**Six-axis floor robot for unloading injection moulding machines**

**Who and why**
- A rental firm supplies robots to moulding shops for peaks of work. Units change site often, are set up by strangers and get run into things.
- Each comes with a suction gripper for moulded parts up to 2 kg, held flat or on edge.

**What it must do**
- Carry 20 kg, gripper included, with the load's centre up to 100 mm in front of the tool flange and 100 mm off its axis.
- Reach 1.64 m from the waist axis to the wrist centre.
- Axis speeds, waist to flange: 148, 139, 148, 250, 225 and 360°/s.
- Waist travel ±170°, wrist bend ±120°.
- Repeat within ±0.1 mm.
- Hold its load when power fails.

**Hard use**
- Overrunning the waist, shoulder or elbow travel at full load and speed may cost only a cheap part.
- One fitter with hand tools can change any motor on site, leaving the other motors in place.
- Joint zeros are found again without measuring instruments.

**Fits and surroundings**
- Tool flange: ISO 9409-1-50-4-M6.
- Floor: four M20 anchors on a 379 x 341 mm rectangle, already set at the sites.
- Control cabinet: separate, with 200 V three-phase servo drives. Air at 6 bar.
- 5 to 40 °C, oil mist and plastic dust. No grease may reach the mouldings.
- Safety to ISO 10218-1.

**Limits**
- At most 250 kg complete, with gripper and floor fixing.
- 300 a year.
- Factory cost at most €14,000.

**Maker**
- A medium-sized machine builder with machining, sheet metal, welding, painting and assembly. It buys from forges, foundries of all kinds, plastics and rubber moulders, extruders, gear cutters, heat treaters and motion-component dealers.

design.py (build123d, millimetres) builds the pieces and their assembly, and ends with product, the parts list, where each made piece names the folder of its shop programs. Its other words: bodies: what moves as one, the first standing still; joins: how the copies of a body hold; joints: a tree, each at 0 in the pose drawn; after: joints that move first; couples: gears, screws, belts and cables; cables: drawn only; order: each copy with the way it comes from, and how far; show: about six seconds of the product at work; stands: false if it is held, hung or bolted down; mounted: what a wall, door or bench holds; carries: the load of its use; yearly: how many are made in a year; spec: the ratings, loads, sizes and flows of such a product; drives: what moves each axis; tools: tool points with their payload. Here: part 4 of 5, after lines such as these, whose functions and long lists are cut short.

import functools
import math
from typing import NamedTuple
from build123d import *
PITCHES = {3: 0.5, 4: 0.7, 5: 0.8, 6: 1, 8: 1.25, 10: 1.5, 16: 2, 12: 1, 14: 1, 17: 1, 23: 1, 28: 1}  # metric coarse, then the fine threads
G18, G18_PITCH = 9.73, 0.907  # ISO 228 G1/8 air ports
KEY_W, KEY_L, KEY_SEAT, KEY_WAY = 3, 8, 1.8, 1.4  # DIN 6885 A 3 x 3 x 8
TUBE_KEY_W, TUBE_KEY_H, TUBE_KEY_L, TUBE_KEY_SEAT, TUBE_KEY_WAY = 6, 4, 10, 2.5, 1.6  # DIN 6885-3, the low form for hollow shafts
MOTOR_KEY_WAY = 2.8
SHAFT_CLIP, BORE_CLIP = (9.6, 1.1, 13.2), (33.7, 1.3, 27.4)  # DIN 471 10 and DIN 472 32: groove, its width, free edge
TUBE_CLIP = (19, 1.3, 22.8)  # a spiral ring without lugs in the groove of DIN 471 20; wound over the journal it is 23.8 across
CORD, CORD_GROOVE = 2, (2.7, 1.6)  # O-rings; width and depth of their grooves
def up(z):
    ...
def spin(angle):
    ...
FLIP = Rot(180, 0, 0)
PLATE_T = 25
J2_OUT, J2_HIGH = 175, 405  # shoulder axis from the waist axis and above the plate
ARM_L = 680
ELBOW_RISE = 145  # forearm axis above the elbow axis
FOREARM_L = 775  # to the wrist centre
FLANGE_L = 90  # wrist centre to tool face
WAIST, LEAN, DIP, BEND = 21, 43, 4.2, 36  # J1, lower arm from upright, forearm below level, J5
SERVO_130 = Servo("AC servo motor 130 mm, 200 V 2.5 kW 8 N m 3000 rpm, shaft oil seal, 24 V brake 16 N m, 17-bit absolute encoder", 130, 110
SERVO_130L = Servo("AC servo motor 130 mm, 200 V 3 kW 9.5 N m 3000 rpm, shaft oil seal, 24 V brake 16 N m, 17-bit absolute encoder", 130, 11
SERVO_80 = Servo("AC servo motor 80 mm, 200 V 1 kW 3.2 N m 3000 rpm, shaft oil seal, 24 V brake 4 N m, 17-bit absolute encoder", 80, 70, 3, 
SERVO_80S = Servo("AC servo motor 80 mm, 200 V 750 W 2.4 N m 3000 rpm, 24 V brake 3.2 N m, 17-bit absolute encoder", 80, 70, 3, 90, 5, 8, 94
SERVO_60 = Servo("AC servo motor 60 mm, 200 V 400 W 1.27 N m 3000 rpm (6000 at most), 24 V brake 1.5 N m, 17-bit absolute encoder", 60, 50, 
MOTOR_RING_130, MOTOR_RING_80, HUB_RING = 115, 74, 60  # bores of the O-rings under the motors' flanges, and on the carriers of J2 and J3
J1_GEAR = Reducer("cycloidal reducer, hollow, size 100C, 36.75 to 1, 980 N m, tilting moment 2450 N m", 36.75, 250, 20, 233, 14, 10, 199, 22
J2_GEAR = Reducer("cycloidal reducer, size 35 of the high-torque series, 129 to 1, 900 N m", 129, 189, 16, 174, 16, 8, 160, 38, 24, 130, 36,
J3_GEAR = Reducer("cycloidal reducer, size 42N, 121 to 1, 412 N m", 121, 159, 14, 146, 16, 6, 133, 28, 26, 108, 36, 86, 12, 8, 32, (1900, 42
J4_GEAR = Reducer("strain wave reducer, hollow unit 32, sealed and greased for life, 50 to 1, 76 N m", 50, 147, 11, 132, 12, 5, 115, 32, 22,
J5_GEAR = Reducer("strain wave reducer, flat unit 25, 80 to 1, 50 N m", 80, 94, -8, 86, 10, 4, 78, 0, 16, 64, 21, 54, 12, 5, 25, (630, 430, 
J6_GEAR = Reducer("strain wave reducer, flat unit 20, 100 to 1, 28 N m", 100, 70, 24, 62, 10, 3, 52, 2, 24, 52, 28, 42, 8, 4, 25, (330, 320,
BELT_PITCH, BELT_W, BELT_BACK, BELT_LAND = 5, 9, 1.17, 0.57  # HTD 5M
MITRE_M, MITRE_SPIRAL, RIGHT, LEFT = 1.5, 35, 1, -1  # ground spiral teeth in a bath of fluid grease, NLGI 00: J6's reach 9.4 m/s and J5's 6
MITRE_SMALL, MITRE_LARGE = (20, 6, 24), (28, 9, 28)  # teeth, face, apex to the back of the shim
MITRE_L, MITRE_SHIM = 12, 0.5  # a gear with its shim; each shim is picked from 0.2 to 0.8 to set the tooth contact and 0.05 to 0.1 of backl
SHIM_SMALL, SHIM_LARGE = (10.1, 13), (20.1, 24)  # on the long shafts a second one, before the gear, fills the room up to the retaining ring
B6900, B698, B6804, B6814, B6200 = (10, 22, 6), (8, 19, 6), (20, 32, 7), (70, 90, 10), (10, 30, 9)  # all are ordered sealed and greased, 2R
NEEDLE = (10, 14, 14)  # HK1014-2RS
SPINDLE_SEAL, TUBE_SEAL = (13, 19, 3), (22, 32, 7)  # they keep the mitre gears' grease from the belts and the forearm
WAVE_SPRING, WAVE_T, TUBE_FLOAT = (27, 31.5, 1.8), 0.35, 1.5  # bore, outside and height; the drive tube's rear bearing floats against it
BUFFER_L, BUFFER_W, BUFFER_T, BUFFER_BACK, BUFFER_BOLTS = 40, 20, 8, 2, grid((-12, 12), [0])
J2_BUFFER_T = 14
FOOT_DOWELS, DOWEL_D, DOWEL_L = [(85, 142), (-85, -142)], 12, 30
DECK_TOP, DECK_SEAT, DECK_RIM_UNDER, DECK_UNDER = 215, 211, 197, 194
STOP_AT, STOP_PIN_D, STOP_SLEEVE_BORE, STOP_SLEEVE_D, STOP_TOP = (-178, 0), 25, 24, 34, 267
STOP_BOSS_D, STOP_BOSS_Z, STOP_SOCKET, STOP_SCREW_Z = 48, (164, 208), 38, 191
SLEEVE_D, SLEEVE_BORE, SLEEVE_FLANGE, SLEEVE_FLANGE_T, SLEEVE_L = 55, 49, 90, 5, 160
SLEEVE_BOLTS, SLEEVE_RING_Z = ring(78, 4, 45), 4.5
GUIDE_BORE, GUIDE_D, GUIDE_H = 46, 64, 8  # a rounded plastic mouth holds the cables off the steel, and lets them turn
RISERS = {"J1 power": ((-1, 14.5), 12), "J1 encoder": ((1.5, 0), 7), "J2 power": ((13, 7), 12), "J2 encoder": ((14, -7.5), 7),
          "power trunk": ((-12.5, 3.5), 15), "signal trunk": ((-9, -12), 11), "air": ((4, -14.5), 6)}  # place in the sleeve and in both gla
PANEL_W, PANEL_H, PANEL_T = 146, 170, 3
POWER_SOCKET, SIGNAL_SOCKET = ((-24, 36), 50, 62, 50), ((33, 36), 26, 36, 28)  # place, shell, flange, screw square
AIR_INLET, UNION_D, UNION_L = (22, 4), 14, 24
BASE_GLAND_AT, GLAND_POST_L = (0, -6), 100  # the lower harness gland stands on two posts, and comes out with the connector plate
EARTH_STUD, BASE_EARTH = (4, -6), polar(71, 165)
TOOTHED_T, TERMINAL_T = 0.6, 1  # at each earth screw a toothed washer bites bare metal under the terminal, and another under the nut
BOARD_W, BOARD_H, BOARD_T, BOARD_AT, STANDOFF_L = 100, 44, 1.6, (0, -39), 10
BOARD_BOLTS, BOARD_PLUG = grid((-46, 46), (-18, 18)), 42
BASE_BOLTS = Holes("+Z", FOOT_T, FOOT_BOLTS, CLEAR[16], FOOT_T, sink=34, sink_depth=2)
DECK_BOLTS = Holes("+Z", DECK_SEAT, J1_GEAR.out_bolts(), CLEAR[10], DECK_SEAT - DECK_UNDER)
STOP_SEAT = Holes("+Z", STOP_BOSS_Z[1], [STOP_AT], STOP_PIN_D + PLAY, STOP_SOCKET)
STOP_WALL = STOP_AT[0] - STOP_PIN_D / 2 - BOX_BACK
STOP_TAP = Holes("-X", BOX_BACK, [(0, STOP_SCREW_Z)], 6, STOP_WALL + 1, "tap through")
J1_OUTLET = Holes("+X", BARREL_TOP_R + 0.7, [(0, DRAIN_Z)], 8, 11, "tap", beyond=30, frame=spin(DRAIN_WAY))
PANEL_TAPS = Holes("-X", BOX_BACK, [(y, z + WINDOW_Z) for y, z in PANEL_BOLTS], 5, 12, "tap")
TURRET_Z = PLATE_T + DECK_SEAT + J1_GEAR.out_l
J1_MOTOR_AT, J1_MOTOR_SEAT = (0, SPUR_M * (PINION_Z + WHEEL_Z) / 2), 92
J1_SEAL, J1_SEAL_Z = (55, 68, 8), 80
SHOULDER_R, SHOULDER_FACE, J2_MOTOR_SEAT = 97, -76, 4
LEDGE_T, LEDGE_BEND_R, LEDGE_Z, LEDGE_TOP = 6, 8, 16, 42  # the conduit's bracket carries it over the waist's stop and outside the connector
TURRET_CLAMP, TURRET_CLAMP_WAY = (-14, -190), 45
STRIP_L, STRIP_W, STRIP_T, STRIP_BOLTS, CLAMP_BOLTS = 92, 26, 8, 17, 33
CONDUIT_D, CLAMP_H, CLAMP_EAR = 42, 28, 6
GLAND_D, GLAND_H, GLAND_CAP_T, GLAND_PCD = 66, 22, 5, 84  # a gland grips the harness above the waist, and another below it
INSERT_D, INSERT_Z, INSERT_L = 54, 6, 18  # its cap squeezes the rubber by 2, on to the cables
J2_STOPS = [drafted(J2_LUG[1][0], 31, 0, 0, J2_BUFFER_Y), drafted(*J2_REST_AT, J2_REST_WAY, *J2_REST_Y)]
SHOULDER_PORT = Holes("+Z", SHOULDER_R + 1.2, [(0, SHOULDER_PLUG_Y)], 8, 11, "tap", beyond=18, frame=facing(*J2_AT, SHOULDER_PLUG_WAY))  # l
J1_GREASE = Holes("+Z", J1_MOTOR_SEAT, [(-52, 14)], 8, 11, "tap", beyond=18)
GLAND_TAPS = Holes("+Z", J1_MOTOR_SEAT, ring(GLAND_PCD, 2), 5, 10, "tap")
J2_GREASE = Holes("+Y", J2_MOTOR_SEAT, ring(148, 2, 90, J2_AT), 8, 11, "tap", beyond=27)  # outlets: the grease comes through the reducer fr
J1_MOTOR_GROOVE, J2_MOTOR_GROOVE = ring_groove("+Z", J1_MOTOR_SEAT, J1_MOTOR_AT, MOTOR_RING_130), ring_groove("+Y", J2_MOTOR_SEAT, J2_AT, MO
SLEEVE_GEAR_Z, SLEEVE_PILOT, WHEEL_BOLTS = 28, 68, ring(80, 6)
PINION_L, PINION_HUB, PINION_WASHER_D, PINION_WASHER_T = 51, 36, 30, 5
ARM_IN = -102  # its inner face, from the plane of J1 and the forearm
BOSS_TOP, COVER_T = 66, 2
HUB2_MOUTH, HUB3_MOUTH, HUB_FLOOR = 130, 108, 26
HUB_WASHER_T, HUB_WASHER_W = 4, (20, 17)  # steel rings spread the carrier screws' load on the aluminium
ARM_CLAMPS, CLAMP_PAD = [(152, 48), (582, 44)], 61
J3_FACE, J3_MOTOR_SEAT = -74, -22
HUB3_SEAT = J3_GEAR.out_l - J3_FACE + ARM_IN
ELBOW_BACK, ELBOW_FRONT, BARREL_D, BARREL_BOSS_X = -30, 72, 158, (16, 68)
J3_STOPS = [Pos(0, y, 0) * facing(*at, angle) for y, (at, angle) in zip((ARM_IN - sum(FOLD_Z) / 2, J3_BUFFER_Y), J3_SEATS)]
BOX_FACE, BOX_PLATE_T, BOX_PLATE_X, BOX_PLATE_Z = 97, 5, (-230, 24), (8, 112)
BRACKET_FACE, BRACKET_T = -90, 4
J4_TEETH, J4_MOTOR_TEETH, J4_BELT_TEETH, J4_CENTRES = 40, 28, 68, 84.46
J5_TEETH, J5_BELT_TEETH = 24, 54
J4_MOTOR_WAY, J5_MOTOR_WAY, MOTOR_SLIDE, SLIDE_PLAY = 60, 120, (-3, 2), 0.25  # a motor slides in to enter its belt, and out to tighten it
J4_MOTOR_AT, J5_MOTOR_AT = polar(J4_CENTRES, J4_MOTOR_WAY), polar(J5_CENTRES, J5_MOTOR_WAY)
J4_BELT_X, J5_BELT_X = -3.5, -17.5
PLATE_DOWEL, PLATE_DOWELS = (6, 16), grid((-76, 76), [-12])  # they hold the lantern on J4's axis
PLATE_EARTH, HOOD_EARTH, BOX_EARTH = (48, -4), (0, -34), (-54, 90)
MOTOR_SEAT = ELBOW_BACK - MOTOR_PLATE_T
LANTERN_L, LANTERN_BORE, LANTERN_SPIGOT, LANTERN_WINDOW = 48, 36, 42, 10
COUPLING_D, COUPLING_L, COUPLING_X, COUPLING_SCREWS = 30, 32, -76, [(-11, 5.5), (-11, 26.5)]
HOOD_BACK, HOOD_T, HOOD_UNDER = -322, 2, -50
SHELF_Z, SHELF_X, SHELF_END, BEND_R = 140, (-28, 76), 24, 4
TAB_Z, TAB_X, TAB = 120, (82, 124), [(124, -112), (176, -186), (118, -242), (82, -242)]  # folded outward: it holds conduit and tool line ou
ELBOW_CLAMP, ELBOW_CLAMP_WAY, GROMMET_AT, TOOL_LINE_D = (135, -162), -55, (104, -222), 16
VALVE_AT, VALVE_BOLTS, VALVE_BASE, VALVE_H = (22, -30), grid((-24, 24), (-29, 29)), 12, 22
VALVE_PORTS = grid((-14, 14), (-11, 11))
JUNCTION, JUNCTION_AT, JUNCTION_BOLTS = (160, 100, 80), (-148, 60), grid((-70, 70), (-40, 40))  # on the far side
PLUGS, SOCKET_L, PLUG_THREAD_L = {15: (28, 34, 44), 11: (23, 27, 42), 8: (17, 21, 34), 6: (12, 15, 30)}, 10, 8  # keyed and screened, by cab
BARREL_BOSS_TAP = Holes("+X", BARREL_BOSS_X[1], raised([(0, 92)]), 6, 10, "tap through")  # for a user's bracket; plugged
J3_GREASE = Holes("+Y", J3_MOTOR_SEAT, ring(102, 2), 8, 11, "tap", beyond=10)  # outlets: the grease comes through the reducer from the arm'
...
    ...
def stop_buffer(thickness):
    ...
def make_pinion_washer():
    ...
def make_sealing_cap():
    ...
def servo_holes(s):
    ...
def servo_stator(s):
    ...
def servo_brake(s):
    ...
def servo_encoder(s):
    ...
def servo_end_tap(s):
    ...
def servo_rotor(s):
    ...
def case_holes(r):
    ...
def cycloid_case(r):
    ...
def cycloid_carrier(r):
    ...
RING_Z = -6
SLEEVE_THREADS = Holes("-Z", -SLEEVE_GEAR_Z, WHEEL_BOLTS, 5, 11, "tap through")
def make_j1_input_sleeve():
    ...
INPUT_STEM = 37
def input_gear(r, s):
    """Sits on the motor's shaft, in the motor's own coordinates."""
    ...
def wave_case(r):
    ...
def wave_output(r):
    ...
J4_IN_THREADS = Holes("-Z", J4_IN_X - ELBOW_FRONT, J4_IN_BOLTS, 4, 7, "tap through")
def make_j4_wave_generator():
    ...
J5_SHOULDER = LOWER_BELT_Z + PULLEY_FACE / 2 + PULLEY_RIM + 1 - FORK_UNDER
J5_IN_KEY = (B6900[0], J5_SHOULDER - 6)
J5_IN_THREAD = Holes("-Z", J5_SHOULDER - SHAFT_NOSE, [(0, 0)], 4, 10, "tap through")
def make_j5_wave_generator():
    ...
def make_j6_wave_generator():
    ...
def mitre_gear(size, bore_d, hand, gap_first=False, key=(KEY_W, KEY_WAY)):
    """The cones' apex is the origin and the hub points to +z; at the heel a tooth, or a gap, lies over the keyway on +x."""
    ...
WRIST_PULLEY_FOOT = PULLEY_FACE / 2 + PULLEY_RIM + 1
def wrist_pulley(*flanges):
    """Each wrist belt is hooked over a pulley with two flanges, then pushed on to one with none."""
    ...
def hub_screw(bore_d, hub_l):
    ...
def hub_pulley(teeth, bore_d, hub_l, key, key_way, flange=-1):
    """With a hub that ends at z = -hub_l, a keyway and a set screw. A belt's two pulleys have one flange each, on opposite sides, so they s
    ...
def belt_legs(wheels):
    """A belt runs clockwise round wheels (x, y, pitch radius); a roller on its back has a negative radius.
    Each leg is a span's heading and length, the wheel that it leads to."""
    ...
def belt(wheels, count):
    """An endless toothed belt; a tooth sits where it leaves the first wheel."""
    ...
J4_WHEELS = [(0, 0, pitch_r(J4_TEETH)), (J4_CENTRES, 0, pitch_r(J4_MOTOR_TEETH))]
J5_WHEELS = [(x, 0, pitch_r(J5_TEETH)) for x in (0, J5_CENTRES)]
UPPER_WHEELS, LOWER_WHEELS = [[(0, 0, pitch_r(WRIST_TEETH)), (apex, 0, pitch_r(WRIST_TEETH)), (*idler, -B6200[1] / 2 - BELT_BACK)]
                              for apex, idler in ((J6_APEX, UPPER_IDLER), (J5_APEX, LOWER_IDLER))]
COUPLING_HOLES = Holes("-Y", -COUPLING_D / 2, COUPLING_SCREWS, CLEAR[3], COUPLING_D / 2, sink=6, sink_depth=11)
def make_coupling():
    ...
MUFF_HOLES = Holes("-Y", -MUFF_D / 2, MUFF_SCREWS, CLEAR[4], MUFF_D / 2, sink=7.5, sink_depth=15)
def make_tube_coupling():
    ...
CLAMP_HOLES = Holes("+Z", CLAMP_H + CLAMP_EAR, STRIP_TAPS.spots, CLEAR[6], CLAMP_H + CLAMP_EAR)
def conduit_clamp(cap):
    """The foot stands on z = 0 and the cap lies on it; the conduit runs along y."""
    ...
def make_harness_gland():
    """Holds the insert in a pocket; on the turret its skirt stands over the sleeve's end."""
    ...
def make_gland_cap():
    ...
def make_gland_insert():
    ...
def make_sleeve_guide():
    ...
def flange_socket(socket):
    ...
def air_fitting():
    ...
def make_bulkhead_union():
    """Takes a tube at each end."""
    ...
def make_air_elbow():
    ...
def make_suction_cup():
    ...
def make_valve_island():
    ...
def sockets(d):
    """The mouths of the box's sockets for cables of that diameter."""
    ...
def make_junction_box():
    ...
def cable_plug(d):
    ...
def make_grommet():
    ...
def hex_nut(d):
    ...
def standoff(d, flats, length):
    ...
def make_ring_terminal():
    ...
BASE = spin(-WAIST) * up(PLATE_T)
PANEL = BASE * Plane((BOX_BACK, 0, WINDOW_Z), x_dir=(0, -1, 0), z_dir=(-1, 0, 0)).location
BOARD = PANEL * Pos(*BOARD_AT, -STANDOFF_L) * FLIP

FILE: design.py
TURRET = up(TURRET_Z)
GLANDS = [TURRET * up(J1_MOTOR_SEAT), PANEL * Pos(*BASE_GLAND_AT, -GLAND_POST_L) * FLIP]
INSERTS = [GLANDS[0] * up(INSERT_Z), GLANDS[1] * up(INSERT_Z) * spin(90)]
STOP = BASE * STOP_SEAT.seats()[0]
SHOULDER = Pos(J2_OUT, 0, PLATE_T + J2_HIGH) * Rot(90, 0, 0)
ARM = SHOULDER * up(-ARM_IN) * spin(90 + LEAN)
ELBOW = Pos((ARM * Pos(ARM_L, 0, ARM_IN)).position) * Rot(0, DIP, 0)
FORE = ELBOW * up(ELBOW_RISE)
AXIAL = FORE * Plane.YZ.location
WRIST = FORE * Pos(FOREARM_L, 0, 0)
TILT = WRIST * spin(BEND)
TOOL = TILT * Plane.YZ.offset(FLANGE_L).location
UPPER_COVER, LOWER_COVER = WRIST * up(FORK_TOP), WRIST * up(FORK_UNDER) * FLIP
BEAM = TOOL * up(ADAPTER_L + GRIP_T)
VALVES = FORE * Pos(*VALVE_AT, SHELF_Z + BRACKET_T)
VALVE_ELBOWS = [VALVES * Pos(x, y, VALVE_BASE + VALVE_H) * spin(180 * (x < 0)) for x, y in VALVE_PORTS]
BOX_PLATE = FORE * across(BOX_FACE + BOX_PLATE_T).location
JUNCTION_BOX = BOX_PLATE * Pos(*JUNCTION_AT) * FLIP
HOSE_EYE = LOWER_COVER * Pos(*HOSE_BOSS_AT, HOSE_BOSS_TOP) * spin(HOSE_EYE_WAY)
STRIPS = [ARM * Pos(*at, CLAMP_PAD) * spin(90) for at in ARM_CLAMPS]
CLAMPS = [TURRET * Pos(*TURRET_CLAMP, LEDGE_Z) * spin(TURRET_CLAMP_WAY), *(at * up(STRIP_T) for at in STRIPS), FORE * Pos(*ELBOW_CLAMP, TAB_Z) * spin(ELBOW_CLAMP_WAY) * FLIP]
BUFFERS = {joint: [frame * seat for seat in seats] for joint, frame, seats in ((2, TURRET, J2_STOPS), (3, ELBOW, J3_STOPS))}
GROMMET = FORE * Pos(*GROMMET_AT, TAB_Z + BRACKET_T)

# Reducers, by the seats of their flanges
J1, J2, J3 = TURRET * FLIP, SHOULDER * up(-SHOULDER_FACE), ELBOW * across(J3_FACE).location
J4, J5, J6 = AXIAL * up(ELBOW_FRONT), WRIST * up(FORK_UNDER), TILT * Plane.YZ.offset(TILT_NOSE_X).location

# Motors, with their plugs on +x
J1_MOTOR = TURRET * Pos(*J1_MOTOR_AT, J1_MOTOR_SEAT) * spin(180) * FLIP
J2_MOTOR, J3_MOTOR = SHOULDER * up(-J2_MOTOR_SEAT) * spin(90), ELBOW * across(J3_MOTOR_SEAT).location * spin(180)
J4_MOTOR, J5_MOTOR = [AXIAL * Pos(*at, MOTOR_SEAT) * spin(-90) for at in (J4_MOTOR_AT, J5_MOTOR_AT)]
J6_MOTOR = AXIAL * up(MOTOR_SEAT - LANTERN_L) * spin(-90)

# What turns is set so that teeth meet gaps
J1_PINION = TURRET * Pos(*J1_MOTOR_AT, J1_MOTOR_SEAT - SERVO_130.pilot_l - 0.5 - PINION_L) * spin(90)
J4_HEADING, J4_RUN = belt_legs(J4_WHEELS)[0][:2]
J4_INPUT = AXIAL * spin(J4_MOTOR_WAY + math.degrees(J4_HEADING))
J4_ROTOR = AXIAL * Pos(*J4_MOTOR_AT) * spin(J4_MOTOR_WAY + math.degrees(J4_HEADING - (-J4_RUN % BELT_PITCH) / pitch_r(J4_MOTOR_TEETH)))
J5_ROTOR = AXIAL * Pos(*J5_MOTOR_AT)
HALF_TOOTH = spin(180 / MITRE_SMALL[0])
SHAFT = AXIAL * HALF_TOOTH
J5_HUB_L, J4_HUB_L = J5_BELT_X - MOTOR_SEAT - B6804[2], 20

# The wrist's four short shafts, by the ends of their gears' hubs: J6's cross shaft, its axle on J5, its reducer's input, and J5's cross shaft
J6_CROSS, J6_AXLE = WRIST * Pos(J6_APEX, 0, MITRE_SMALL[2]), WRIST * up(MITRE_SMALL[2])
NOSE = TILT * Plane.YZ.offset(MITRE_SMALL[2]).location
J6_INPUT, J5_CROSS = NOSE * HALF_TOOTH, WRIST * Pos(J5_APEX, 0, -MITRE_LARGE[2]) * FLIP
SPINDLES = [(J6_CROSS, J6_CARTRIDGE), (J6_AXLE, J6_CARTRIDGE), (J6_INPUT, J6_CARTRIDGE), (J5_CROSS, J5_CARTRIDGE)]
SPINDLE_BEARINGS = [at * up(z) for at, c in SPINDLES for z in (0, c.length - B6900[2])]
J5_INPUT = J5 * up(J5_SHOULDER) * FLIP
SHAFT_ENDS = [*(at * up(c.length + MITRE_L) for at, c in SPINDLES), J5_INPUT * up(MITRE_L)]
IDLERS = [(WRIST * Pos(*UPPER_IDLER, FORK_TOP), IDLER_SPACER), (WRIST * Pos(*LOWER_IDLER, FORK_UNDER) * FLIP, LOWER_IDLER_FOOT)]
IDLER_TOPS = [at * idler_hole(*lengths).seats()[0] for (at, _), lengths in zip(IDLERS, (UPPER_BUSH, LOWER_BUSH))]
TUBE_BEARINGS, NEEDLES = [AXIAL * up(x) for x in (MOTOR_SEAT, TUBE_BEARING_X)], [AXIAL * up(x) for x in (DRIVE_TUBE_X, DRIVE_TUBE_END - NEEDLE[2], TUBE_SPLIT_X)]
MUFF = AXIAL * up(TUBE_SPLIT_X - MUFF_L / 2)
KEYS = [frame * Pos(d / 2 - KEY_SEAT, 0, z) for frame, seats in
        (*((at, cross_keys(c)) for at, c in SPINDLES), (J5, [J5_IN_KEY]), (SHAFT, [SHAFT_KEY])) for d, z in seats]
TUBE_KEYS_AT = [AXIAL * Pos(d / 2 - TUBE_KEY_SEAT, 0, z) for d, z in REAR_TUBE_KEYS + TUBE_KEYS]
EARTHS = [PANEL * Pos(*EARTH_STUD) * FLIP, AXIAL * Pos(*PLATE_EARTH, MOTOR_SEAT) * spin(90) * FLIP, AXIAL * Pos(*HOOD_EARTH, HOOD_BACK),
          BASE * Pos(*BASE_EARTH, DECK_UNDER) * FLIP, BOX_PLATE * Pos(*BOX_EARTH) * FLIP * spin(90)]
EARTH_NUTS = [EARTHS[0] * up(-PANEL_T) * FLIP, EARTHS[2] * up(-HOOD_T) * FLIP]


class Screws(NamedTuple):
    body: str
    head: str
    d: float
    length: float
    places: list

    @property
    def shape(self):
        return {CAP: cap_screw, BUTTON: button_screw, SUNK: sunk_screw, SET: set_screw, PLUG: screw_plug}[self.head](self.d, self.length)


CAP, BUTTON, SUNK, SET, PLUG = "ISO4762", "ISO7380", "ISO10642", "ISO4026", "screw plug with sealing ring"


def on(frame, places):
    return [frame * place for place in places]


def buffer_seats(joint):
    return [at * Pos(*spot, BUFFER_BACK) for at in BUFFERS[joint] for spot in BUFFER_BOLTS]


def gland_seats(k, z=GLAND_H + GLAND_CAP_T):
    return [GLANDS[k] * Pos(*spot, z) for spot in GLAND_TAPS.spots]


def flange_seats(motor, servo):
    return on(motor, servo_holes(servo).backs())


# Steel screws, class 12.9 (button and sunk heads 10.9), set with threadlocker; plugs, and the faces round each grease room, get liquid sealant.
# The aluminium castings come from the foundry quenched and aged, as A356-T6. Screws that bear on them or go into them take 1 N m (M3), 2.5 (M4), 5 (M5) and 8.5 (M6), which keeps their heads under 190 MPa.
SCREWS = {
    "Base bolt": Screws("base", CAP, 16, 50, on(BASE, BASE_BOLTS.seats(3))),
    "J1 carrier screw": Screws("base", CAP, 10, 35, on(BASE, DECK_BOLTS.backs())),
    "Sleeve screw": Screws("base", CAP, 5, 16, on(BASE * up(DECK_UNDER), SLEEVE_HOLES.seats())),
    "Stop pin screw": Screws("base", SET, 6, 20, on(BASE, STOP_TAP.seats(20 - STOP_WALL))),
    "Gland post screw": Screws("base", BUTTON, 5, 12, [at * FLIP for at in gland_seats(1, -GLAND_POST_L - PANEL_T)]),
    "Base gland screw": Screws("base", CAP, 5, 35, gland_seats(1)),
    "Panel screw": Screws("base", BUTTON, 5, 12, on(BASE, PANEL_TAPS.seats(PANEL_T))),
    "Socket screw": Screws("base", CAP, 3, 6, on(PANEL, SOCKET_TAPS.seats(3))),
    "Standoff screw": Screws("base", BUTTON, 3, 6, [PANEL * Pos(*at, PANEL_T) for at in BOARD_POSTS]),
    "Board screw": Screws("base", BUTTON, 3, 6, [BOARD * Pos(*at, BOARD_T) for at in BOARD_BOLTS]),
    "Panel earth screw": Screws("base", BUTTON, 5, 10, [EARTHS[0] * up(TOOTHED_T + TERMINAL_T)]),
    "Base earth screw": Screws("base", BUTTON, 5, 10, [EARTHS[3] * up(TOOTHED_T + TERMINAL_T)]),
    "Elbow earth screw": Screws("elbow", BUTTON, 5, 10, [EARTHS[1] * up(TOOTHED_T + TERMINAL_T)]),
    "Hood earth screw": Screws("elbow", BUTTON, 5, 10, [EARTHS[2] * up(TOOTHED_T + TERMINAL_T)]),
    "Box earth screw": Screws("elbow", BUTTON, 5, 8, [EARTHS[4] * up(TOOTHED_T + TERMINAL_T)]),
    "J1 case screw": Screws("turret", CAP, 10, 35, on(J1, case_holes(J1_GEAR).seats())),
    "Centre gear screw": Screws("j1 input", CAP, 5, 25, on(TURRET * up(SLEEVE_GEAR_Z), WHEEL_HOLES.seats())),
    "Pinion screw": Screws("j1 rotor", SUNK, 6, 20, [J1_PINION * FLIP * up(PINION_WASHER_T)]),
    "J1 motor screw": Screws("turret", CAP, 8, 25, flange_seats(J1_MOTOR, SERVO_130)),
    "J2 case screw": Screws("turret", CAP, 8, 30, on(J2, case_holes(J2_GEAR).seats())),
    "J2 input screw": Screws("j2 rotor", CAP, 6, 50, [J2_MOTOR * up(SERVO_130.shaft_l + INPUT_STEM)]),
    "J2 motor screw": Screws("turret", CAP, 8, 25, flange_seats(J2_MOTOR, SERVO_130)),
    "J2 buffer screw": Screws("turret", BUTTON, 4, 10, buffer_seats(2)),
    "Turret grease plug": Screws("turret", PLUG, 8, 8, on(TURRET, J1_GREASE.seats() + J2_GREASE.seats())),
    "Grease outlet plug": Screws("base", SET, 8, 8, on(BASE, J1_OUTLET.seats(-0.5))),
    "Shoulder plug": Screws("turret", SET, 8, 8, on(TURRET, SHOULDER_PORT.seats(-0.7))),
    "Gland screw": Screws("turret", CAP, 5, 35, gland_seats(0)),
    "Turret bracket screw": Screws("turret", CAP, 6, 20, on(TURRET, LEDGE_HOLES.seats())),
    "Turret clamp screw": Screws("turret", CAP, 6, 40, on(CLAMPS[0], CLAMP_HOLES.seats())),
    "J2 carrier screw": Screws("lower arm", CAP, 10, 35, on(ARM, HUB2_BOLTS.seats(HUB_WASHER_T))),
    "J3 carrier screw": Screws("lower arm", CAP, 8, 35, on(ARM, HUB3_BOLTS.seats(HUB_WASHER_T))),
    "Arm cover screw": Screws("lower arm", BUTTON, 4, 8, on(ARM, ARM_COVER_TAPS.seats(COVER_T))),
    "Arm plug": Screws("lower arm", SET, 6, 6, on(ARM, ARM_PORT.seats())),
    "Hub grease plug": Screws("lower arm", PLUG, 8, 8, [ARM * port.seats()[0] for port in HUB_PORTS]),
    "Arm strip screw": Screws("lower arm", SUNK, 6, 20, [at * seat for at in STRIPS for seat in STRIP_SINKS.seats()]),
    "Arm clamp screw": Screws("lower arm", CAP, 6, 40, [at * seat for at in CLAMPS[1:3] for seat in CLAMP_HOLES.seats()]),
    "J3 case screw": Screws("elbow", CAP, 6, 25, on(J3, case_holes(J3_GEAR).seats())),
    "J3 input screw": Screws("j3 rotor", CAP, 6, 50, [J3_MOTOR * up(SERVO_80.shaft_l + INPUT_STEM)]),
    "J3 motor screw": Screws("elbow", CAP, 5, 20, flange_seats(J3_MOTOR, SERVO_80)),
    "J3 buffer screw": Screws("elbow", BUTTON, 4, 10, buffer_seats(3)),
    "Elbow grease plug": Screws("elbow", PLUG, 8, 8, on(ELBOW, J3_GREASE.seats())),
    "Elbow boss plug": Screws("elbow", SET, 6, 6, on(ELBOW, BARREL_BOSS_TAP.seats(-1))),
    "J4 pulley screw": Screws("j4 input", CAP, 4, 20, on(J4_INPUT, J4_PULLEY_HOLES.seats())),
    "Nose ring screw": Screws("elbow", CAP, 5, 50, on(AXIAL, NOSE_HOLES.seats())),
    "Nose ring plug": Screws("elbow", SET, 6, 6, [AXIAL * port.seats(-0.5)[0] for port in NOSE_PORTS]),
    "Motor plate screw": Screws("elbow", CAP, 6, 20, on(AXIAL * up(MOTOR_SEAT), MOTOR_PLATE_HOLES[0].backs())),
    "Keeper screw": Screws("elbow", BUTTON, 4, 16, [AXIAL * Pos(*at, MOTOR_SEAT) * FLIP for slide in SLIDES for at in slide.keepers]),
    "J4 motor screw": Screws("elbow", CAP, 5, 25, flange_seats(J4_MOTOR, SERVO_80S)),
    "J5 motor screw": Screws("elbow", CAP, 4, 25, flange_seats(J5_MOTOR, SERVO_60)),
    "J6 motor screw": Screws("elbow", CAP, 4, 65, flange_seats(J6_MOTOR, SERVO_60)),
    "J4 set screw": Screws("j4 rotor", SET, 4, 5, on(J4_ROTOR * up(J4_BELT_X), hub_screw(SERVO_80S.shaft, J4_HUB_L).seats())),
    "J5 set screw": Screws("j5 rotor", SET, 4, 5, on(J5_ROTOR * up(J5_BELT_X), hub_screw(SERVO_60.shaft, J5_HUB_L).seats())),
    "Tube set screw": Screws("j5 tube", SET, 4, 5, on(AXIAL * up(J5_BELT_X), hub_screw(B6804[0], J5_HUB_L).seats())),
    "Tube coupling screw": Screws("j5 tube", CAP, 4, 12, on(MUFF, MUFF_HOLES.seats())),
    "Motor clamp screw": Screws("j6 shaft", CAP, 3, 12, on(AXIAL * up(COUPLING_X), COUPLING_HOLES.seats()[:1])),
    "Shaft clamp screw": Screws("j6 shaft", CAP, 3, 12, on(AXIAL * up(COUPLING_X), COUPLING_HOLES.seats()[1:])),
    "Hood screw": Screws("elbow", BUTTON, 4, 8, [FORE * seat for holes in HOOD_BOLTS for seat in holes.seats()]),
    "Junction box screw": Screws("elbow", BUTTON, 4, 12, [BOX_PLATE * Pos(*at, BOX_PLATE_T) for at in BOX_BOLTS]),
    "Box plate screw": Screws("elbow", CAP, 6, 16, on(ELBOW, BOX_PLATE_TAPS.seats(BOX_PLATE_T))),

    "Bracket screw": Screws("elbow", CAP, 6, 16, on(FORE, BRACKET_HOLES.seats())),
    "Elbow clamp screw": Screws("elbow", CAP, 6, 45, on(CLAMPS[3], CLAMP_HOLES.seats())),
    "Valve screw": Screws("elbow", CAP, 4, 16, [VALVES * Pos(*at, VALVE_BASE) for at in VALVE_BOLTS]),
    "Hub screw": Screws("forearm", CAP, 5, 16, on(AXIAL, HUB_HOLES.seats())),
    "Forearm screw": Screws("forearm", CAP, 6, 55, on(AXIAL * up(BULB_X), FOREARM_BOLTS.backs(BULB_SEAT - FOREARM_BOLTS.depth))),
    "Collar screw": Screws("forearm", CAP, 5, 20, on(AXIAL * up(BULB_X), FOREARM_END_BOLTS.backs(-1))),
    "Collar plug": Screws("forearm", SET, 6, 6, [AXIAL * mount.seats(-0.5)[0] for mount in COLLAR_MOUNTS]),
    "Fork screw": Screws("forearm", CAP, 6, 35, on(AXIAL, COLLAR_HOLES.seats())),
    "Fork grease plug": Screws("forearm", PLUG, 8, 8, on(WRIST, FORK_GREASE.seats())),
    "Bearing cap screw": Screws("forearm", BUTTON, 3, 8, on(WRIST, FORK_TAPS["cap"].seats(CAP_T))),
    "Drive shaft screw": Screws("j6 shaft", BUTTON, 4, 8, [SHAFT * up(SHAFT_BEARING_X + B698[2] + 1)]),
    "J6 cartridge screw": Screws("forearm", CAP, 3, 10, on(J6_CROSS, cartridge_holes(J6_CARTRIDGE).seats())),
    "J5 cartridge screw": Screws("forearm", CAP, 3, 12, on(J5_CROSS, cartridge_holes(J5_CARTRIDGE).seats())),
    "J5 case screw": Screws("forearm", CAP, 4, 16, on(J5, case_holes(J5_GEAR).backs())),
    "Upper idler screw": Screws("forearm", BUTTON, 4, 30, IDLER_TOPS[:1]),
    "Lower idler screw": Screws("forearm", CAP, 4, 35, [IDLER_TOPS[1] * up(END_WASHER_T)]),
    "Upper cover screw": Screws("forearm", CAP, 4, 20, on(UPPER_COVER, UPPER_COVER_BOLTS.seats())),
    "Lower cover screw": Screws("forearm", CAP, 4, 35, on(LOWER_COVER, LOWER_COVER_BOLTS.seats())),
    "Cover plug": Screws("forearm", PLUG, 8, 8, on(LOWER_COVER, SIGHT_HOLE.seats())),
    "Hose eye screw": Screws("forearm", BUTTON, 6, 16, [HOSE_EYE * up(HOSE_EYE_T)]),
    "Trunnion screw": Screws("tilt", CAP, 5, 80, on(TILT, TRUNNION_HOLES.seats())),
    "Tilt grease plug": Screws("tilt", SET, 6, 6, [TILT * port.seats(-0.5)[0] for port in TILT_PORTS]),
    "Nose cartridge screw": Screws("tilt", CAP, 3, 10, on(NOSE, cartridge_holes(J6_CARTRIDGE).seats())),
    "J6 case screw": Screws("tilt", CAP, 3, 30, on(J6, case_holes(J6_GEAR).seats())),
    "Flange screw": Screws("flange", CAP, 4, 12, on(TOOL, FLANGE_HOLES[0].seats())),
    "Adapter screw": Screws("flange", CAP, 6, 16, on(TOOL, ADAPTER_FOOT_HOLES.seats())),
    "Gripper screw": Screws("flange", CAP, 6, 55, on(BEAM, BEAM_HOLES.seats()))}


def fitted(name):
    return [place * SCREWS[name].shape for place in SCREWS[name].places]


def case_ring(gear):
    return o_ring(gear.pilot - 2 * CORD_GROOVE[1])


def seated(groove):
    """An O-ring's place on the floor of its groove."""
    return groove.seats(CORD / 2 - groove.depth)[0]


if __name__ == "__main__":
    j6_cross_shaft, j6_cartridge, strip, key = make_j6_cross_shaft(), make_j6_cartridge(), make_clamp_strip(), parallel_key(KEY_W, KEY_W, KEY_L)
    flanged_pulley, plain_pulley, spindle_seal, tube_key = wrist_pulley(-1, 1), wrist_pulley(), lip_seal(SPINDLE_SEAL), parallel_key(TUBE_KEY_W, TUBE_KEY_H, TUBE_KEY_L)
    gland, gland_cap, gland_insert, cup = make_harness_gland(), make_gland_cap(), make_gland_insert(), make_suction_cup()
    clamp_foot, clamp_cap, small_shim = conduit_clamp(False), conduit_clamp(True), bush(*SHIM_SMALL, MITRE_SHIM)
    right_mitre, left_mitre = [mitre_gear(MITRE_SMALL, B6900[0] + 0.02, hand) for hand in (RIGHT, LEFT)]
    terminal, air_elbow, end_washer = make_ring_terminal(), make_air_elbow(), bush(4.3, 12, END_WASHER_T)
    assembly = Compound(children=[
        # Base
        BASE * up(-PLATE_T) * make_mounting_plate(),  # Mounting plate-1
        *[BASE * Pos(*at, -DOWEL_L / 2) * dowel(DOWEL_D, DOWEL_L) for at in FOOT_DOWELS],  # Base dowel
        BASE * make_base(),  # Base-1
        *[BASE * at * bush(17, 30, 3) for at in BASE_BOLTS.seats()],  # Base washer
        BASE * up(DECK_UNDER) * make_cable_sleeve(),  # Cable sleeve-1
        BASE * up(DECK_UNDER - SLEEVE_FLANGE_T) * make_sleeve_guide(),  # Sleeve guide-1
        BASE * up(DECK_UNDER + SLEEVE_RING_Z) * o_ring(SLEEVE_GROOVE[0]),  # Sleeve ring-1
        STOP * make_stop_pin(),  # Stop pin-1
        STOP * bush(STOP_SLEEVE_BORE, STOP_SLEEVE_D, STOP_TOP - STOP_BOSS_Z[1] - 1),  # Stop sleeve-1
        *[at * stop_buffer(J2_BUFFER_T) for at in BUFFERS[2]],  # Shoulder buffer
        *[at * stop_buffer(BUFFER_T) for at in BUFFERS[3]],  # Stop buffer
        PANEL * make_connector_plate(),  # Connector plate-1
        PANEL * Pos(*POWER_SOCKET[0], PANEL_T) * flange_socket(POWER_SOCKET),  # Power socket-1
        PANEL * Pos(*SIGNAL_SOCKET[0], PANEL_T) * flange_socket(SIGNAL_SOCKET),  # Signal socket-1
        PANEL * Pos(*AIR_INLET, PANEL_T) * make_bulkhead_union(),  # Air inlet-1
        PANEL * Pos(*AIR_INLET) * FLIP * hex_nut(UNION_D),  # Air inlet nut-1
        *[at * up(TOOTHED_T) * terminal for at in EARTHS],  # Earth terminal
        *[at * bush(5.3, 10, TOOTHED_T) for at in EARTHS + EARTH_NUTS],  # Earth washer
        *[at * up(TOOTHED_T) * hex_nut(5) for at in EARTH_NUTS],  # Earth nut
        *[PANEL * Pos(*at, -STANDOFF_L) * standoff(3, 5.5, STANDOFF_L) for at in BOARD_POSTS],  # Standoff
        *[at * standoff(5, 8, GLAND_POST_L) for at in gland_seats(1, -GLAND_POST_L)],  # Gland post
        BOARD * make_battery_board(),  # Battery board-1
        # J1
        J1 * spin(WAIST) * cycloid_carrier(J1_GEAR),  # J1 carrier-1
        J1 * cycloid_case(J1_GEAR),  # J1 case-1
        J1 * make_j1_input_sleeve(),  # J1 input sleeve-1
        J1 * up(RING_Z) * case_ring(J1_GEAR),  # J1 case ring-1
        TURRET * up(SLEEVE_GEAR_Z) * make_centre_gear(),  # Centre gear-1
        TURRET * make_turret(),  # Turret-1
        TURRET * up(J1_SEAL_Z + J1_SEAL[2]) * FLIP * lip_seal(J1_SEAL),  # J1 seal-1
        *[at * gland for at in GLANDS],  # Harness gland
        *[at * gland_insert for at in INSERTS],  # Gland insert
        *[at * up(GLAND_H) * gland_cap for at in GLANDS],  # Gland cap
        J1_MOTOR * servo_stator(SERVO_130),  # J1 stator-1
        J1_MOTOR * servo_brake(SERVO_130),  # J1 brake-1
        J1_MOTOR * servo_encoder(SERVO_130),  # J1 encoder-1
        J1_MOTOR * spin(90) * servo_rotor(SERVO_130),  # J1 rotor-1
        TURRET * seated(J1_MOTOR_GROOVE) * o_ring(MOTOR_RING_130),  # J1 motor ring-1
        J1_PINION * make_j1_pinion(),  # J1 pinion-1
        J1_PINION * FLIP * make_pinion_washer(),  # Pinion washer-1
        # J2
        J2 * cycloid_case(J2_GEAR),  # J2 case-1
        J2 * spin(90 + LEAN) * cycloid_carrier(J2_GEAR),  # J2 carrier-1
        J2 * up(RING_Z) * case_ring(J2_GEAR),  # J2 case ring-1
        J2_MOTOR * servo_stator(SERVO_130L),  # J2 stator-1
        J2_MOTOR * servo_brake(SERVO_130L),  # J2 brake-1
        J2_MOTOR * servo_encoder(SERVO_130L),  # J2 encoder-1
        J2_MOTOR * servo_rotor(SERVO_130L),  # J2 rotor-1
        TURRET * seated(J2_MOTOR_GROOVE) * o_ring(MOTOR_RING_130),  # J2 motor ring-1
        J2_MOTOR * input_gear(J2_GEAR, SERVO_130),  # J2 input gear-1
        ARM * make_lower_arm(),  # Lower arm-1
        *[ARM * seated(groove) * o_ring(HUB_RING) for groove in HUB_GROOVES],  # Hub ring
        ARM * up(HUB_FLOOR) * make_j2_washer_ring(),  # J2 washer ring-1
        ARM * Pos(ARM_L, 0, HUB_FLOOR) * make_j3_washer_ring(),  # J3 washer ring-1
        ARM * up(BOSS_TOP) * make_shoulder_cover(),  # Shoulder cover-1
        ARM * Pos(ARM_L, 0, BOSS_TOP) * make_elbow_cover(),  # Elbow cover-1
        *[at * strip for at in STRIPS],  # Clamp strip
        TURRET * make_turret_bracket(),  # Turret bracket-1
        *[at * clamp_foot for at in CLAMPS],  # Clamp foot
        *[at * clamp_cap for at in CLAMPS],  # Clamp cap
        # J3
        ARM * Pos(ARM_L, 0, HUB3_SEAT - J3_GEAR.out_l) * cycloid_carrier(J3_GEAR),  # J3 carrier-1
        J3 * cycloid_case(J3_GEAR),  # J3 case-1
        J3 * up(RING_Z) * case_ring(J3_GEAR),  # J3 case ring-1
        ELBOW * make_elbow_housing(),  # Elbow housing-1
        J3_MOTOR * servo_stator(SERVO_80),  # J3 stator-1
        J3_MOTOR * servo_brake(SERVO_80),  # J3 brake-1
        J3_MOTOR * servo_encoder(SERVO_80),  # J3 encoder-1
        J3_MOTOR * servo_rotor(SERVO_80),  # J3 rotor-1
        ELBOW * seated(J3_MOTOR_GROOVE) * o_ring(MOTOR_RING_80),  # J3 motor ring-1
        J3_MOTOR * input_gear(J3_GEAR, SERVO_80),  # J3 input gear-1
        # The wrist's motors, behind the elbow
        AXIAL * up(MOTOR_SEAT) * make_motor_plate(),  # Motor plate-1
        *[AXIAL * Pos(*at, ELBOW_BACK - PLATE_DOWEL[1] / 2) * dowel(*PLATE_DOWEL) for at in PLATE_DOWELS],  # Plate dowel
        J4_MOTOR * servo_stator(SERVO_80S),  # J4 stator-1
        J4_MOTOR * servo_brake(SERVO_80S),  # J4 brake-1
        J4_MOTOR * servo_encoder(SERVO_80S),  # J4 encoder-1
        J4_ROTOR * up(MOTOR_SEAT) * servo_rotor(SERVO_80S),  # J4 rotor-1
        J4_ROTOR * up(J4_BELT_X) * hub_pulley(J4_MOTOR_TEETH, SERVO_80S.shaft, J4_HUB_L, SERVO_80S.key, MOTOR_KEY_WAY),  # J4 motor pulley-1
        AXIAL * up(ELBOW_BACK) * make_j4_nut_plate(),  # J4 nut plate-1
        AXIAL * up(J4_BELT_X) * spin(J4_MOTOR_WAY) * belt(J4_WHEELS, J4_BELT_TEETH),  # J4 belt-1
        J5_MOTOR * servo_stator(SERVO_60),  # J5 stator-1
        J5_MOTOR * servo_brake(SERVO_60),  # J5 brake-1
        J5_MOTOR * servo_encoder(SERVO_60),  # J5 encoder-1
        J5_ROTOR * up(MOTOR_SEAT) * servo_rotor(SERVO_60),  # J5 rotor-1
        J5_ROTOR * up(J5_BELT_X) * hub_pulley(J5_TEETH, SERVO_60.shaft, J5_HUB_L, SERVO_60.key, 2.3),  # J5 motor pulley-1
        AXIAL * up(ELBOW_BACK) * make_j5_nut_plate(),  # J5 nut plate-1
        AXIAL * up(J5_BELT_X) * spin(J5_MOTOR_WAY) * belt(J5_WHEELS, J5_BELT_TEETH),  # J5 belt-1
        AXIAL * up(MOTOR_SEAT) * make_motor_lantern(),  # Motor lantern-1
        AXIAL * up(MOTOR_SEAT - TUBE_FLOAT) * make_wave_spring(),  # Wave spring-1
        J6_MOTOR * servo_stator(SERVO_60),  # J6 stator-1
        J6_MOTOR * servo_brake(SERVO_60),  # J6 brake-1
        J6_MOTOR * servo_encoder(SERVO_60),  # J6 encoder-1
        AXIAL * up(MOTOR_SEAT - LANTERN_L) * servo_rotor(SERVO_60),  # J6 rotor-1
        AXIAL * up(COUPLING_X) * make_coupling(),  # Coupling-1
        FORE * make_motor_hood(),  # Motor hood-1
        BOX_PLATE * make_box_plate(),  # Box plate-1
        JUNCTION_BOX * make_junction_box(),  # Junction box-1
        JUNCTION_BOX * sockets(15)[0] * cable_plug(15),  # Power trunk plug-1
        JUNCTION_BOX * sockets(11)[0] * cable_plug(11),  # Signal trunk plug-1
        *[JUNCTION_BOX * at * cable_plug(8) for at in sockets(8)],  # Power lead plug
        *[JUNCTION_BOX * at * cable_plug(6) for at in sockets(6)],  # Signal lead plug
        FORE * make_elbow_bracket(),  # Elbow bracket-1
        GROMMET * make_grommet(),  # Grommet-1
        *[FORE * at * hex_nut(6) for at in BRACKET_CLAMP_HOLES.backs()],  # Clamp nut
        VALVES * make_valve_island(),  # Valve island-1
        *[at * air_elbow for at in VALVE_ELBOWS],  # Valve fitting
        # J4 and forearm
        J4 * wave_case(J4_GEAR),  # J4 case-1
        J4 * wave_output(J4_GEAR),  # J4 output-1
        J4_INPUT * up(ELBOW_FRONT) * make_j4_wave_generator(),  # J4 wave generator-1
        J4_INPUT * make_j4_pulley(),  # J4 pulley-1
        AXIAL * make_nose_ring(),  # Nose ring-1
        AXIAL * up(NOSE_FLOOR) * FLIP * lip_seal(J4_SEAL),  # J4 seal-1
        AXIAL * make_j4_hub(),  # J4 hub-1
        AXIAL * up(BULB_X) * make_forearm(),  # Forearm-1
        AXIAL * make_wrist_collar(),  # Wrist collar-1
        *[AXIAL * holes.seats(-COLLAR_DOWEL[1] / 2)[0] * dowel(*COLLAR_DOWEL) for holes in COLLAR_DOWELS],  # Collar dowel
        AXIAL * up(TUBE_SEAL_X) * lip_seal(TUBE_SEAL),  # Tube seal-1
        AXIAL * make_drive_tube(),  # Drive tube-1
        AXIAL * make_rear_drive_tube(),  # Rear drive tube-1
        MUFF * make_tube_coupling(),  # Tube coupling-1
        *[at * inner_ring(B6804) for at in TUBE_BEARINGS],  # Tube bearing inner
        *[at * outer_ring(B6804) for at in TUBE_BEARINGS],  # Tube bearing outer
        *[at * bush(NEEDLE[0] + 0.02, NEEDLE[1] + 0.04, NEEDLE[2]) for at in NEEDLES],  # Needle bearing
        AXIAL * up(J5_BELT_X) * hub_pulley(J5_TEETH, B6804[0], J5_HUB_L, TUBE_KEY_W, TUBE_KEY_WAY, 1),  # Tube pulley-1
        AXIAL * up(FOREARM_L + J5_APEX) * FLIP * mitre_gear(MITRE_LARGE, B6804[0] + 0.02, LEFT, True, (TUBE_KEY_W, TUBE_KEY_WAY)),  # Tube mitre gear-1
        *[AXIAL * up(J5_PINION_X + x) * bush(*SHIM_LARGE, MITRE_SHIM) for x in (0, MITRE_L)],  # Tube shim
        AXIAL * up(BORE_CLIP_X) * bush(20.2, TUBE_SPACER_D, TUBE_SPACER),  # Tube spacer-1
        AXIAL * up(BORE_CLIP_X) * circlip(BORE_CLIP),  # Bore circlip-1
        AXIAL * up(TUBE_CLIP_X) * circlip(TUBE_CLIP),  # Tube circlip-1
        SHAFT * make_drive_shaft(),  # Drive shaft-1
        SHAFT * up(FOREARM_L + J6_APEX) * FLIP * left_mitre,  # Shaft mitre gear-1
        *[SHAFT * up(J6_PINION_X + x) * small_shim for x in (0, MITRE_L)],  # Shaft shim
        *[SHAFT * up(x) * circlip(SHAFT_CLIP) for x in (SHAFT_CLIPS[0] + 0.1, SHAFT_CLIPS[1])],  # Shaft circlip
        AXIAL * up(SHAFT_BEARING_X) * inner_ring(B698),  # Shaft bearing inner-1
        AXIAL * up(SHAFT_BEARING_X) * outer_ring(B698),  # Shaft bearing outer-1
        SHAFT * up(SHAFT_BEARING_X + B698[2]) * bush(5.3, 10, 1),  # Drive shaft washer-1
        # Wrist
        WRIST * make_wrist_fork(),  # Wrist fork-1
        WRIST * Plane.YZ.offset(FORK_NOSE).location * make_bearing_cap(),  # Bearing cap-1
        *[at * j6_cartridge for at in (J6_CROSS, NOSE)],  # J6 cartridge
        J5_CROSS * make_j5_cartridge(),  # J5 cartridge-1
        *[at * j6_cross_shaft for at, _ in SPINDLES[:3]],  # J6 cross shaft
        J5_CROSS * make_j5_cross_shaft(),  # J5 cross shaft-1
        *[at * up(-MITRE_SMALL[2]) * right_mitre for at, _ in SPINDLES[:2]],  # J6 mitre gear
        J6_INPUT * up(-MITRE_SMALL[2]) * left_mitre,  # Nose mitre gear-1
        J5_CROSS * up(-MITRE_LARGE[2]) * mitre_gear(MITRE_LARGE, B6900[0] + 0.02, RIGHT),  # J5 mitre gear-1
        *[at * up(-MITRE_SHIM) * small_shim for at, _ in SPINDLES],  # Spindle shim
        *[at * inner_ring(B6900) for at in SPINDLE_BEARINGS],  # Wrist bearing inner
        *[at * outer_ring(B6900) for at in SPINDLE_BEARINGS],  # Wrist bearing outer
        *[at * up(SPINDLE_SEAL_END) * FLIP * spindle_seal for at, _ in SPINDLES],  # Spindle seal
        *[at * up(B6900[2]) * bush(10.2, 13, J6_CARTRIDGE.length - 2 * B6900[2]) for at, _ in SPINDLES[:3]],  # J6 spacer
        J5_CROSS * up(B6900[2]) * bush(10.2, 13, J5_CARTRIDGE.length - 2 * B6900[2]),  # J5 spacer-1
        *[at * key for at in KEYS],  # Key
        *[at * tube_key for at in TUBE_KEYS_AT],  # Tube key
        *[SHAFT_ENDS[k] * up(WRIST_PULLEY_FOOT - MITRE_L) * flanged_pulley for k in (0, 3)],  # Wrist pulley
        *[SHAFT_ENDS[k] * up(WRIST_PULLEY_FOOT - MITRE_L) * plain_pulley for k in (1, 4)],  # Plain pulley
        *[at * end_washer for at in SHAFT_ENDS + IDLER_TOPS[1:]],  # End washer
        *[at * up(END_WASHER_T) * button_screw(4, 10) for at in SHAFT_ENDS],  # End screw
        WRIST * up(UPPER_BELT_Z) * belt(UPPER_WHEELS, J6_WRIST_BELT),  # Upper belt-1
        WRIST * up(LOWER_BELT_Z) * belt(LOWER_WHEELS, J5_WRIST_BELT),  # Lower belt-1
        IDLERS[0][0] * up(sum(UPPER_BUSH)) * FLIP * make_upper_idler_bush(),  # Upper idler bush-1
        IDLERS[0][0] * bush(10.2, IDLER_FOOT_D, IDLER_SPACER),  # Idler spacer-1

        IDLERS[1][0] * make_lower_idler_bush(),  # Lower idler bush-1
        *[at * up(foot) * bush(*B6200) for at, foot in IDLERS],  # Idler roller
        UPPER_COVER * make_upper_wrist_cover(),  # Upper wrist cover-1
        LOWER_COVER * make_lower_wrist_cover(),  # Lower wrist cover-1
        HOSE_EYE * make_hose_eye(),  # Hose eye-1
        # J5 and J6
        J5 * wave_case(J5_GEAR),  # J5 case-1
        J5 * spin(BEND) * wave_output(J5_GEAR),  # J5 output-1
        J5 * make_j5_wave_generator(),  # J5 wave generator-1
        TILT * make_tilting_body(),  # Tilting body-1
        TILT * up(TILT_SEATS["sealing cap"].level) * make_sealing_cap(),  # Sealing cap-1
        TILT * make_trunnion(),  # Trunnion-1
        TILT * up(TRUNNION_LIP_Z - B6814[2]) * thin_bearing(B6814)[0],  # Trunnion bearing inner-1
        TILT * up(TRUNNION_LIP_Z - B6814[2]) * thin_bearing(B6814)[1],  # Trunnion bearing outer-1
        TILT * up(TILT_RING) * bush(70.2, 76, TRUNNION_LIP_Z - B6814[2] - TILT_RING),  # Trunnion shim-1
        J6 * wave_case(J6_GEAR),  # J6 case-1
        J6 * spin(180 / J6_GEAR.out_count) * wave_output(J6_GEAR),  # J6 output-1
        J6_INPUT * up(J6_CARTRIDGE.length) * make_j6_wave_generator(),  # J6 wave generator-1
        TOOL * make_tool_flange(),  # Tool flange-1
        # Gripper
        TOOL * Pos(*ISO_DOWEL[0], -7) * dowel(6, 12),  # Tool dowel-1
        TOOL * make_tool_adapter(),  # Tool adapter-1
        TOOL * up(ADAPTER_L) * make_gripper_plate(),  # Gripper plate-1
        BEAM * make_vacuum_beam(),  # Vacuum beam-1
        *[BEAM * at * dowel(*GRIP_DOWEL) for at in BEAM_DOWELS.seats(-BEAM_DOWELS.depth)],  # Gripper dowel
        *[BEAM * at * cup for at in CUP_PORTS.seats()],  # Suction cup
        BEAM * GALLERY[1].seats()[0] * screw_plug(G18, 7),  # Gallery plug-1
        BEAM * GALLERY[0].seats()[0] * air_fitting(),  # Gripper fitting-1
        # Screws
        *fitted("Base bolt"),  # Base bolt
        *fitted("J1 carrier screw"),  # J1 carrier screw
        *fitted("Sleeve screw"),  # Sleeve screw
        *fitted("Stop pin screw"),  # Stop pin screw
        *fitted("Gland post screw"),  # Gland post screw
        *fitted("Base gland screw"),  # Base gland screw
        *fitted("Panel screw"),  # Panel screw
        *fitted("Socket screw"),  # Socket screw
        *fitted("Standoff screw"),  # Standoff screw
        *fitted("Board screw"),  # Board screw
        *fitted("Panel earth screw"),  # Panel earth screw
        *fitted("Base earth screw"),  # Base earth screw
        *fitted("Elbow earth screw"),  # Elbow earth screw
        *fitted("Hood earth screw"),  # Hood earth screw
        *fitted("Box earth screw"),  # Box earth screw
        *fitted("J1 case screw"),  # J1 case screw
        *fitted("Centre gear screw"),  # Centre gear screw
        *fitted("Pinion screw"),  # Pinion screw
        *fitted("J1 motor screw"),  # J1 motor screw
        *fitted("J2 case screw"),  # J2 case screw
        *fitted("J2 input screw"),  # J2 input screw
        *fitted("J2 motor screw"),  # J2 motor screw
        *fitted("J2 buffer screw"),  # J2 buffer screw
        *fitted("Turret grease plug"),  # Turret grease plug
        *fitted("Grease outlet plug"),  # Grease outlet plug
        *fitted("Shoulder plug"),  # Shoulder plug
        *fitted("Gland screw"),  # Gland screw
        *fitted("Turret bracket screw"),  # Turret bracket screw
        *fitted("Turret clamp screw"),  # Turret clamp screw
        *fitted("J2 carrier screw"),  # J2 carrier screw
        *fitted("J3 carrier screw"),  # J3 carrier screw
        *fitted("Arm cover screw"),  # Arm cover screw
        *fitted("Arm plug"),  # Arm plug
        *fitted("Hub grease plug"),  # Hub grease plug
        *fitted("Arm strip screw"),  # Arm strip screw
        *fitted("Arm clamp screw"),  # Arm clamp screw
        *fitted("J3 case screw"),  # J3 case screw
        *fitted("J3 input screw"),  # J3 input screw
        *fitted("J3 motor screw"),  # J3 motor screw
        *fitted("J3 buffer screw"),  # J3 buffer screw
        *fitted("Elbow grease plug"),  # Elbow grease plug
        *fitted("Elbow boss plug"),  # Elbow boss plug
        *fitted("J4 pulley screw"),  # J4 pulley screw
        *fitted("Nose ring screw"),  # Nose ring screw
        *fitted("Nose ring plug"),  # Nose ring plug
        *fitted("Motor plate screw"),  # Motor plate screw
        *fitted("Keeper screw"),  # Keeper screw
        *fitted("J4 motor screw"),  # J4 motor screw
        *fitted("J5 motor screw"),  # J5 motor screw
        *fitted("J6 motor screw"),  # J6 motor screw
        *fitted("J4 set screw"),  # J4 set screw
        *fitted("J5 set screw"),  # J5 set screw
        *fitted("Tube set screw"),  # Tube set screw
        *fitted("Tube coupling screw"),  # Tube coupling screw
        *fitted("Motor clamp screw"),  # Motor clamp screw
        *fitted("Shaft clamp screw"),  # Shaft clamp screw
        *fitted("Hood screw"),  # Hood screw
        *fitted("Junction box screw"),  # Junction box screw
        *fitted("Box plate screw"),  # Box plate screw
        *fitted("Bracket screw"),  # Bracket screw
        *fitted("Elbow clamp screw"),  # Elbow clamp screw
        *fitted("Valve screw"),  # Valve screw
        *fitted("Hub screw"),  # Hub screw
        *fitted("Forearm screw"),  # Forearm screw
        *fitted("Collar screw"),  # Collar screw
        *fitted("Collar plug"),  # Collar plug
        *fitted("Fork screw"),  # Fork screw
        *fitted("Fork grease plug"),  # Fork grease plug
        *fitted("Bearing cap screw"),  # Bearing cap screw
        *fitted("Drive shaft screw"),  # Drive shaft screw
        *fitted("J6 cartridge screw"),  # J6 cartridge screw
        *fitted("J5 cartridge screw"),  # J5 cartridge screw
        *fitted("J5 case screw"),  # J5 case screw
        *fitted("Upper idler screw"),  # Upper idler screw
        *fitted("Lower idler screw"),  # Lower idler screw
        *fitted("Upper cover screw"),  # Upper cover screw
        *fitted("Lower cover screw"),  # Lower cover screw
        *fitted("Cover plug"),  # Cover plug
        *fitted("Hose eye screw"),  # Hose eye screw
        *fitted("Trunnion screw"),  # Trunnion screw
        *fitted("Tilt grease plug"),  # Tilt grease plug
        *fitted("Nose cartridge screw"),  # Nose cartridge screw
        *fitted("J6 case screw"),  # J6 case screw
        *fitted("Flange screw"),  # Flange screw
        *fitted("Adapter screw"),  # Adapter screw
        *fitted("Gripper screw"),  # Gripper screw
    ])


# ================================================================ product

YELLOW, BLACK = "#f0a010 paint", "#18181c paint"
IRON, CAST_ALU, ALU, SHEET, PLATE, C45, GEAR_STEEL = "ductile iron", "aluminium A356", "aluminium 6061-T6", "steel DC01", "mild steel S235", "steel C45", "case-hardening steel 16MnCr5"
MADE = {
    "Mounting plate": (PLATE, "#9a968c paint"), "Base": (IRON, BLACK), "Connector plate": (SHEET, BLACK), "Battery board": ("FR4", "green plastic"),
    "Stop pin": (PLATE, "blackened steel"), "Cable sleeve": (C45, "blackened steel"), "Turret": (IRON, YELLOW), "Centre gear": (GEAR_STEEL, "steel"), "J1 pinion": (GEAR_STEEL, "steel"),
    "Lower arm": (CAST_ALU, YELLOW), "J2 washer ring": (PLATE, "zinc steel"), "J3 washer ring": (PLATE, "zinc steel"),
    "Shoulder cover": (SHEET, YELLOW), "Elbow cover": (SHEET, YELLOW), "Clamp strip": (PLATE, BLACK),
    "Elbow housing": (CAST_ALU, YELLOW), "Motor plate": (ALU, "black aluminium"), "J4 nut plate": (PLATE, "zinc steel"), "J5 nut plate": (PLATE, "zinc steel"),
    "Motor lantern": (ALU, "aluminium"), "Motor hood": ("aluminium 5052-H32", BLACK), "Box plate": ("aluminium 5052-H32", BLACK),
    "Turret bracket": (PLATE, BLACK), "Elbow bracket": (PLATE, BLACK), "Nose ring": (ALU, YELLOW),
    "J4 hub": (C45, "blackened steel"), "J4 pulley": (ALU, "aluminium"), "Forearm": (CAST_ALU, YELLOW), "Wrist collar": (ALU, YELLOW),
    "Drive tube": (C45, "steel"), "Rear drive tube": (C45, "steel"), "Drive shaft": ("hardened shaft steel", "steel"), "Wrist fork": (CAST_ALU, YELLOW), "Bearing cap": (ALU, YELLOW),
    "Upper wrist cover": (CAST_ALU, YELLOW), "Lower wrist cover": (CAST_ALU, YELLOW), "Tilting body": (CAST_ALU, YELLOW), "Trunnion": (C45, "steel"),
    "J6 cartridge": (ALU, "aluminium"), "J5 cartridge": (ALU, "aluminium"), "J6 cross shaft": (C45, "steel"), "J5 cross shaft": (C45, "steel"),
    "Upper idler bush": (C45, "blackened steel"), "Lower idler bush": (C45, "blackened steel"), "Tool flange": ("alloy steel 42CrMo4", "blackened steel"),
    "Hose eye": ("stainless steel 304", "stainless steel"), "Tool adapter": (ALU, "aluminium"), "Gripper plate": ("aluminium 5052-H32", "aluminium"), "Vacuum beam": (ALU, "#4c5058 paint")}


def bought(name, finish="steel", grams=None, material=None, tapped=(), male=None):
    threads = [{"male": False, "d": h.d, "pitch": h.pitch, "from": list(p), "to": list(p - h.out * h.depth)} for h in tapped for p in h.points]
    if male:
        threads.append({"male": True, "d": male[0], "pitch": PITCHES.get(male[0], G18_PITCH), "from": [0, 0, 0], "to": [0, 0, -male[1]]})
    words = {"bought": name, "finish": finish, "grams": grams, "material": material, "threads": threads}
    return {word: value for word, value in words.items() if value}


def motor_pieces(joint, s):
    return {f"{joint} stator": bought(s.name, BLACK, 0.56 * s.grams), f"{joint} brake": bought(s.name, BLACK, 0.16 * s.grams),
            f"{joint} encoder": bought(s.name, "black plastic", 0.04 * s.grams), f"{joint} rotor": bought(s.name, "steel", 0.24 * s.grams, tapped=[servo_end_tap(s)])}


def reducer_pieces(joint, r, finish, output, driver, *tapped):
    return {f"{joint} case": bought(r.name, finish, r.grams[0]), f"{joint} {output}": bought(r.name, "steel", r.grams[1], tapped=[r.out_threads]),
            f"{joint} {driver}": bought(r.name, "steel", r.grams[2], tapped=tapped)}


def seal(name):
    return bought(name, "black rubber", material="rubber NBR")


def clip(name):
    return bought(name, "blackened spring steel", material="spring steel")


def pulley(teeth, bore_d, flanges, *tapped):
    return bought(f"timing pulley HTD 5M, {teeth} teeth for a {BELT_W} mm belt, {flanges}, bore {bore_d} {keyed(bore_d)}", "aluminium", material="aluminium", tapped=tapped)


def keyed(bore_d):
    return f"with {TUBE_KEY_W} mm keyway DIN 6885-3" if bore_d == B6804[0] else "with keyway"


def mitre(size, bore_d, hand):
    return bought(f"hardened and ground spiral mitre gear, module {MITRE_M}, {size[0]} teeth, {MITRE_SPIRAL} degrees {hand} hand, bore {bore_d} {keyed(bore_d)}", material="steel")


def shim(size):
    return bought(f"setting shim {size[0]} x {size[1]} x {MITRE_SHIM}, picked from 0.2 to 0.8 in steps of 0.05", material="steel")


def keyed_plug(d, poles, grams):
    return bought(f"keyed screened circular plug M{PLUGS[d][0]} x 1, {poles}", "zinc steel", grams, male=(PLUGS[d][0], PLUG_THREAD_L))


def toothed_belt(teeth):
    return bought(f"timing belt HTD {teeth * BELT_PITCH}-5M-{BELT_W}", "black rubber", material="rubber CR")


def bearing_rings(name, number):
    return {f"{name} {ring_name}": {"bought": f"BEARING {number}"} for ring_name in ("inner", "outer")}


CLAMP = f"two-piece ribbed clamp for {CONDUIT_D} mm conduit"
GLAND = f"flanged strain-relief cable gland, bore {GUIDE_BORE}, with pressure cap and slit NBR insert for {len(RISERS)} cables"
PAINTED = ("J2 case screw", "Arm cover screw", "Forearm screw", "Collar screw")  # their heads are sprayed with the links
BOUGHT = {
    **motor_pieces("J1", SERVO_130), **motor_pieces("J2", SERVO_130L), **motor_pieces("J3", SERVO_80),
    **motor_pieces("J4", SERVO_80S), **motor_pieces("J5", SERVO_60), **motor_pieces("J6", SERVO_60),
    **reducer_pieces("J1", J1_GEAR, BLACK, "carrier", "input sleeve", SLEEVE_THREADS), **reducer_pieces("J2", J2_GEAR, YELLOW, "carrier", "input gear"),
    **reducer_pieces("J3", J3_GEAR, YELLOW, "carrier", "input gear"), **reducer_pieces("J4", J4_GEAR, "steel", "output", "wave generator", J4_IN_THREADS),
    **reducer_pieces("J5", J5_GEAR, "steel", "output", "wave generator", J5_IN_THREAD), **reducer_pieces("J6", J6_GEAR, YELLOW, "output", "wave generator"),
    **{f"J{k + 1} case ring": seal(f"O-ring {r.pilot - 4} x {CORD} NBR") for k, r in enumerate((J1_GEAR, J2_GEAR, J3_GEAR))},
    **{f"J{k + 1} motor ring": {"bought": f"ORING {d}x{CORD}"} for k, d in enumerate((MOTOR_RING_130, MOTOR_RING_130, MOTOR_RING_80))},
    "Hub ring": {"bought": f"ORING {HUB_RING}x{CORD}"}, "Sealing cap": seal(f"bore sealing cap {TILT_ROOM_D} x {TILT_CAP_T} NBR"),
    "J1 seal": seal("shaft seal DIN 3760 A {} x {} x {} NBR".format(*J1_SEAL)), "J4 seal": seal("shaft seal DIN 3760 A {} x {} x {} NBR".format(*J4_SEAL)),
    **bearing_rings("Tube bearing", 6804), **bearing_rings("Shaft bearing", 698), **bearing_rings("Wrist bearing", 6900),
    **{f"Trunnion bearing {ring_name}": bought("ball bearing 6814-2RS, 70 x 90 x 10", grams=70) for ring_name in ("inner", "outer")},
    "Needle bearing": bought("sealed needle bearing HK1014-2RS", grams=5), "Idler roller": {"bought": "BEARING 6200"},
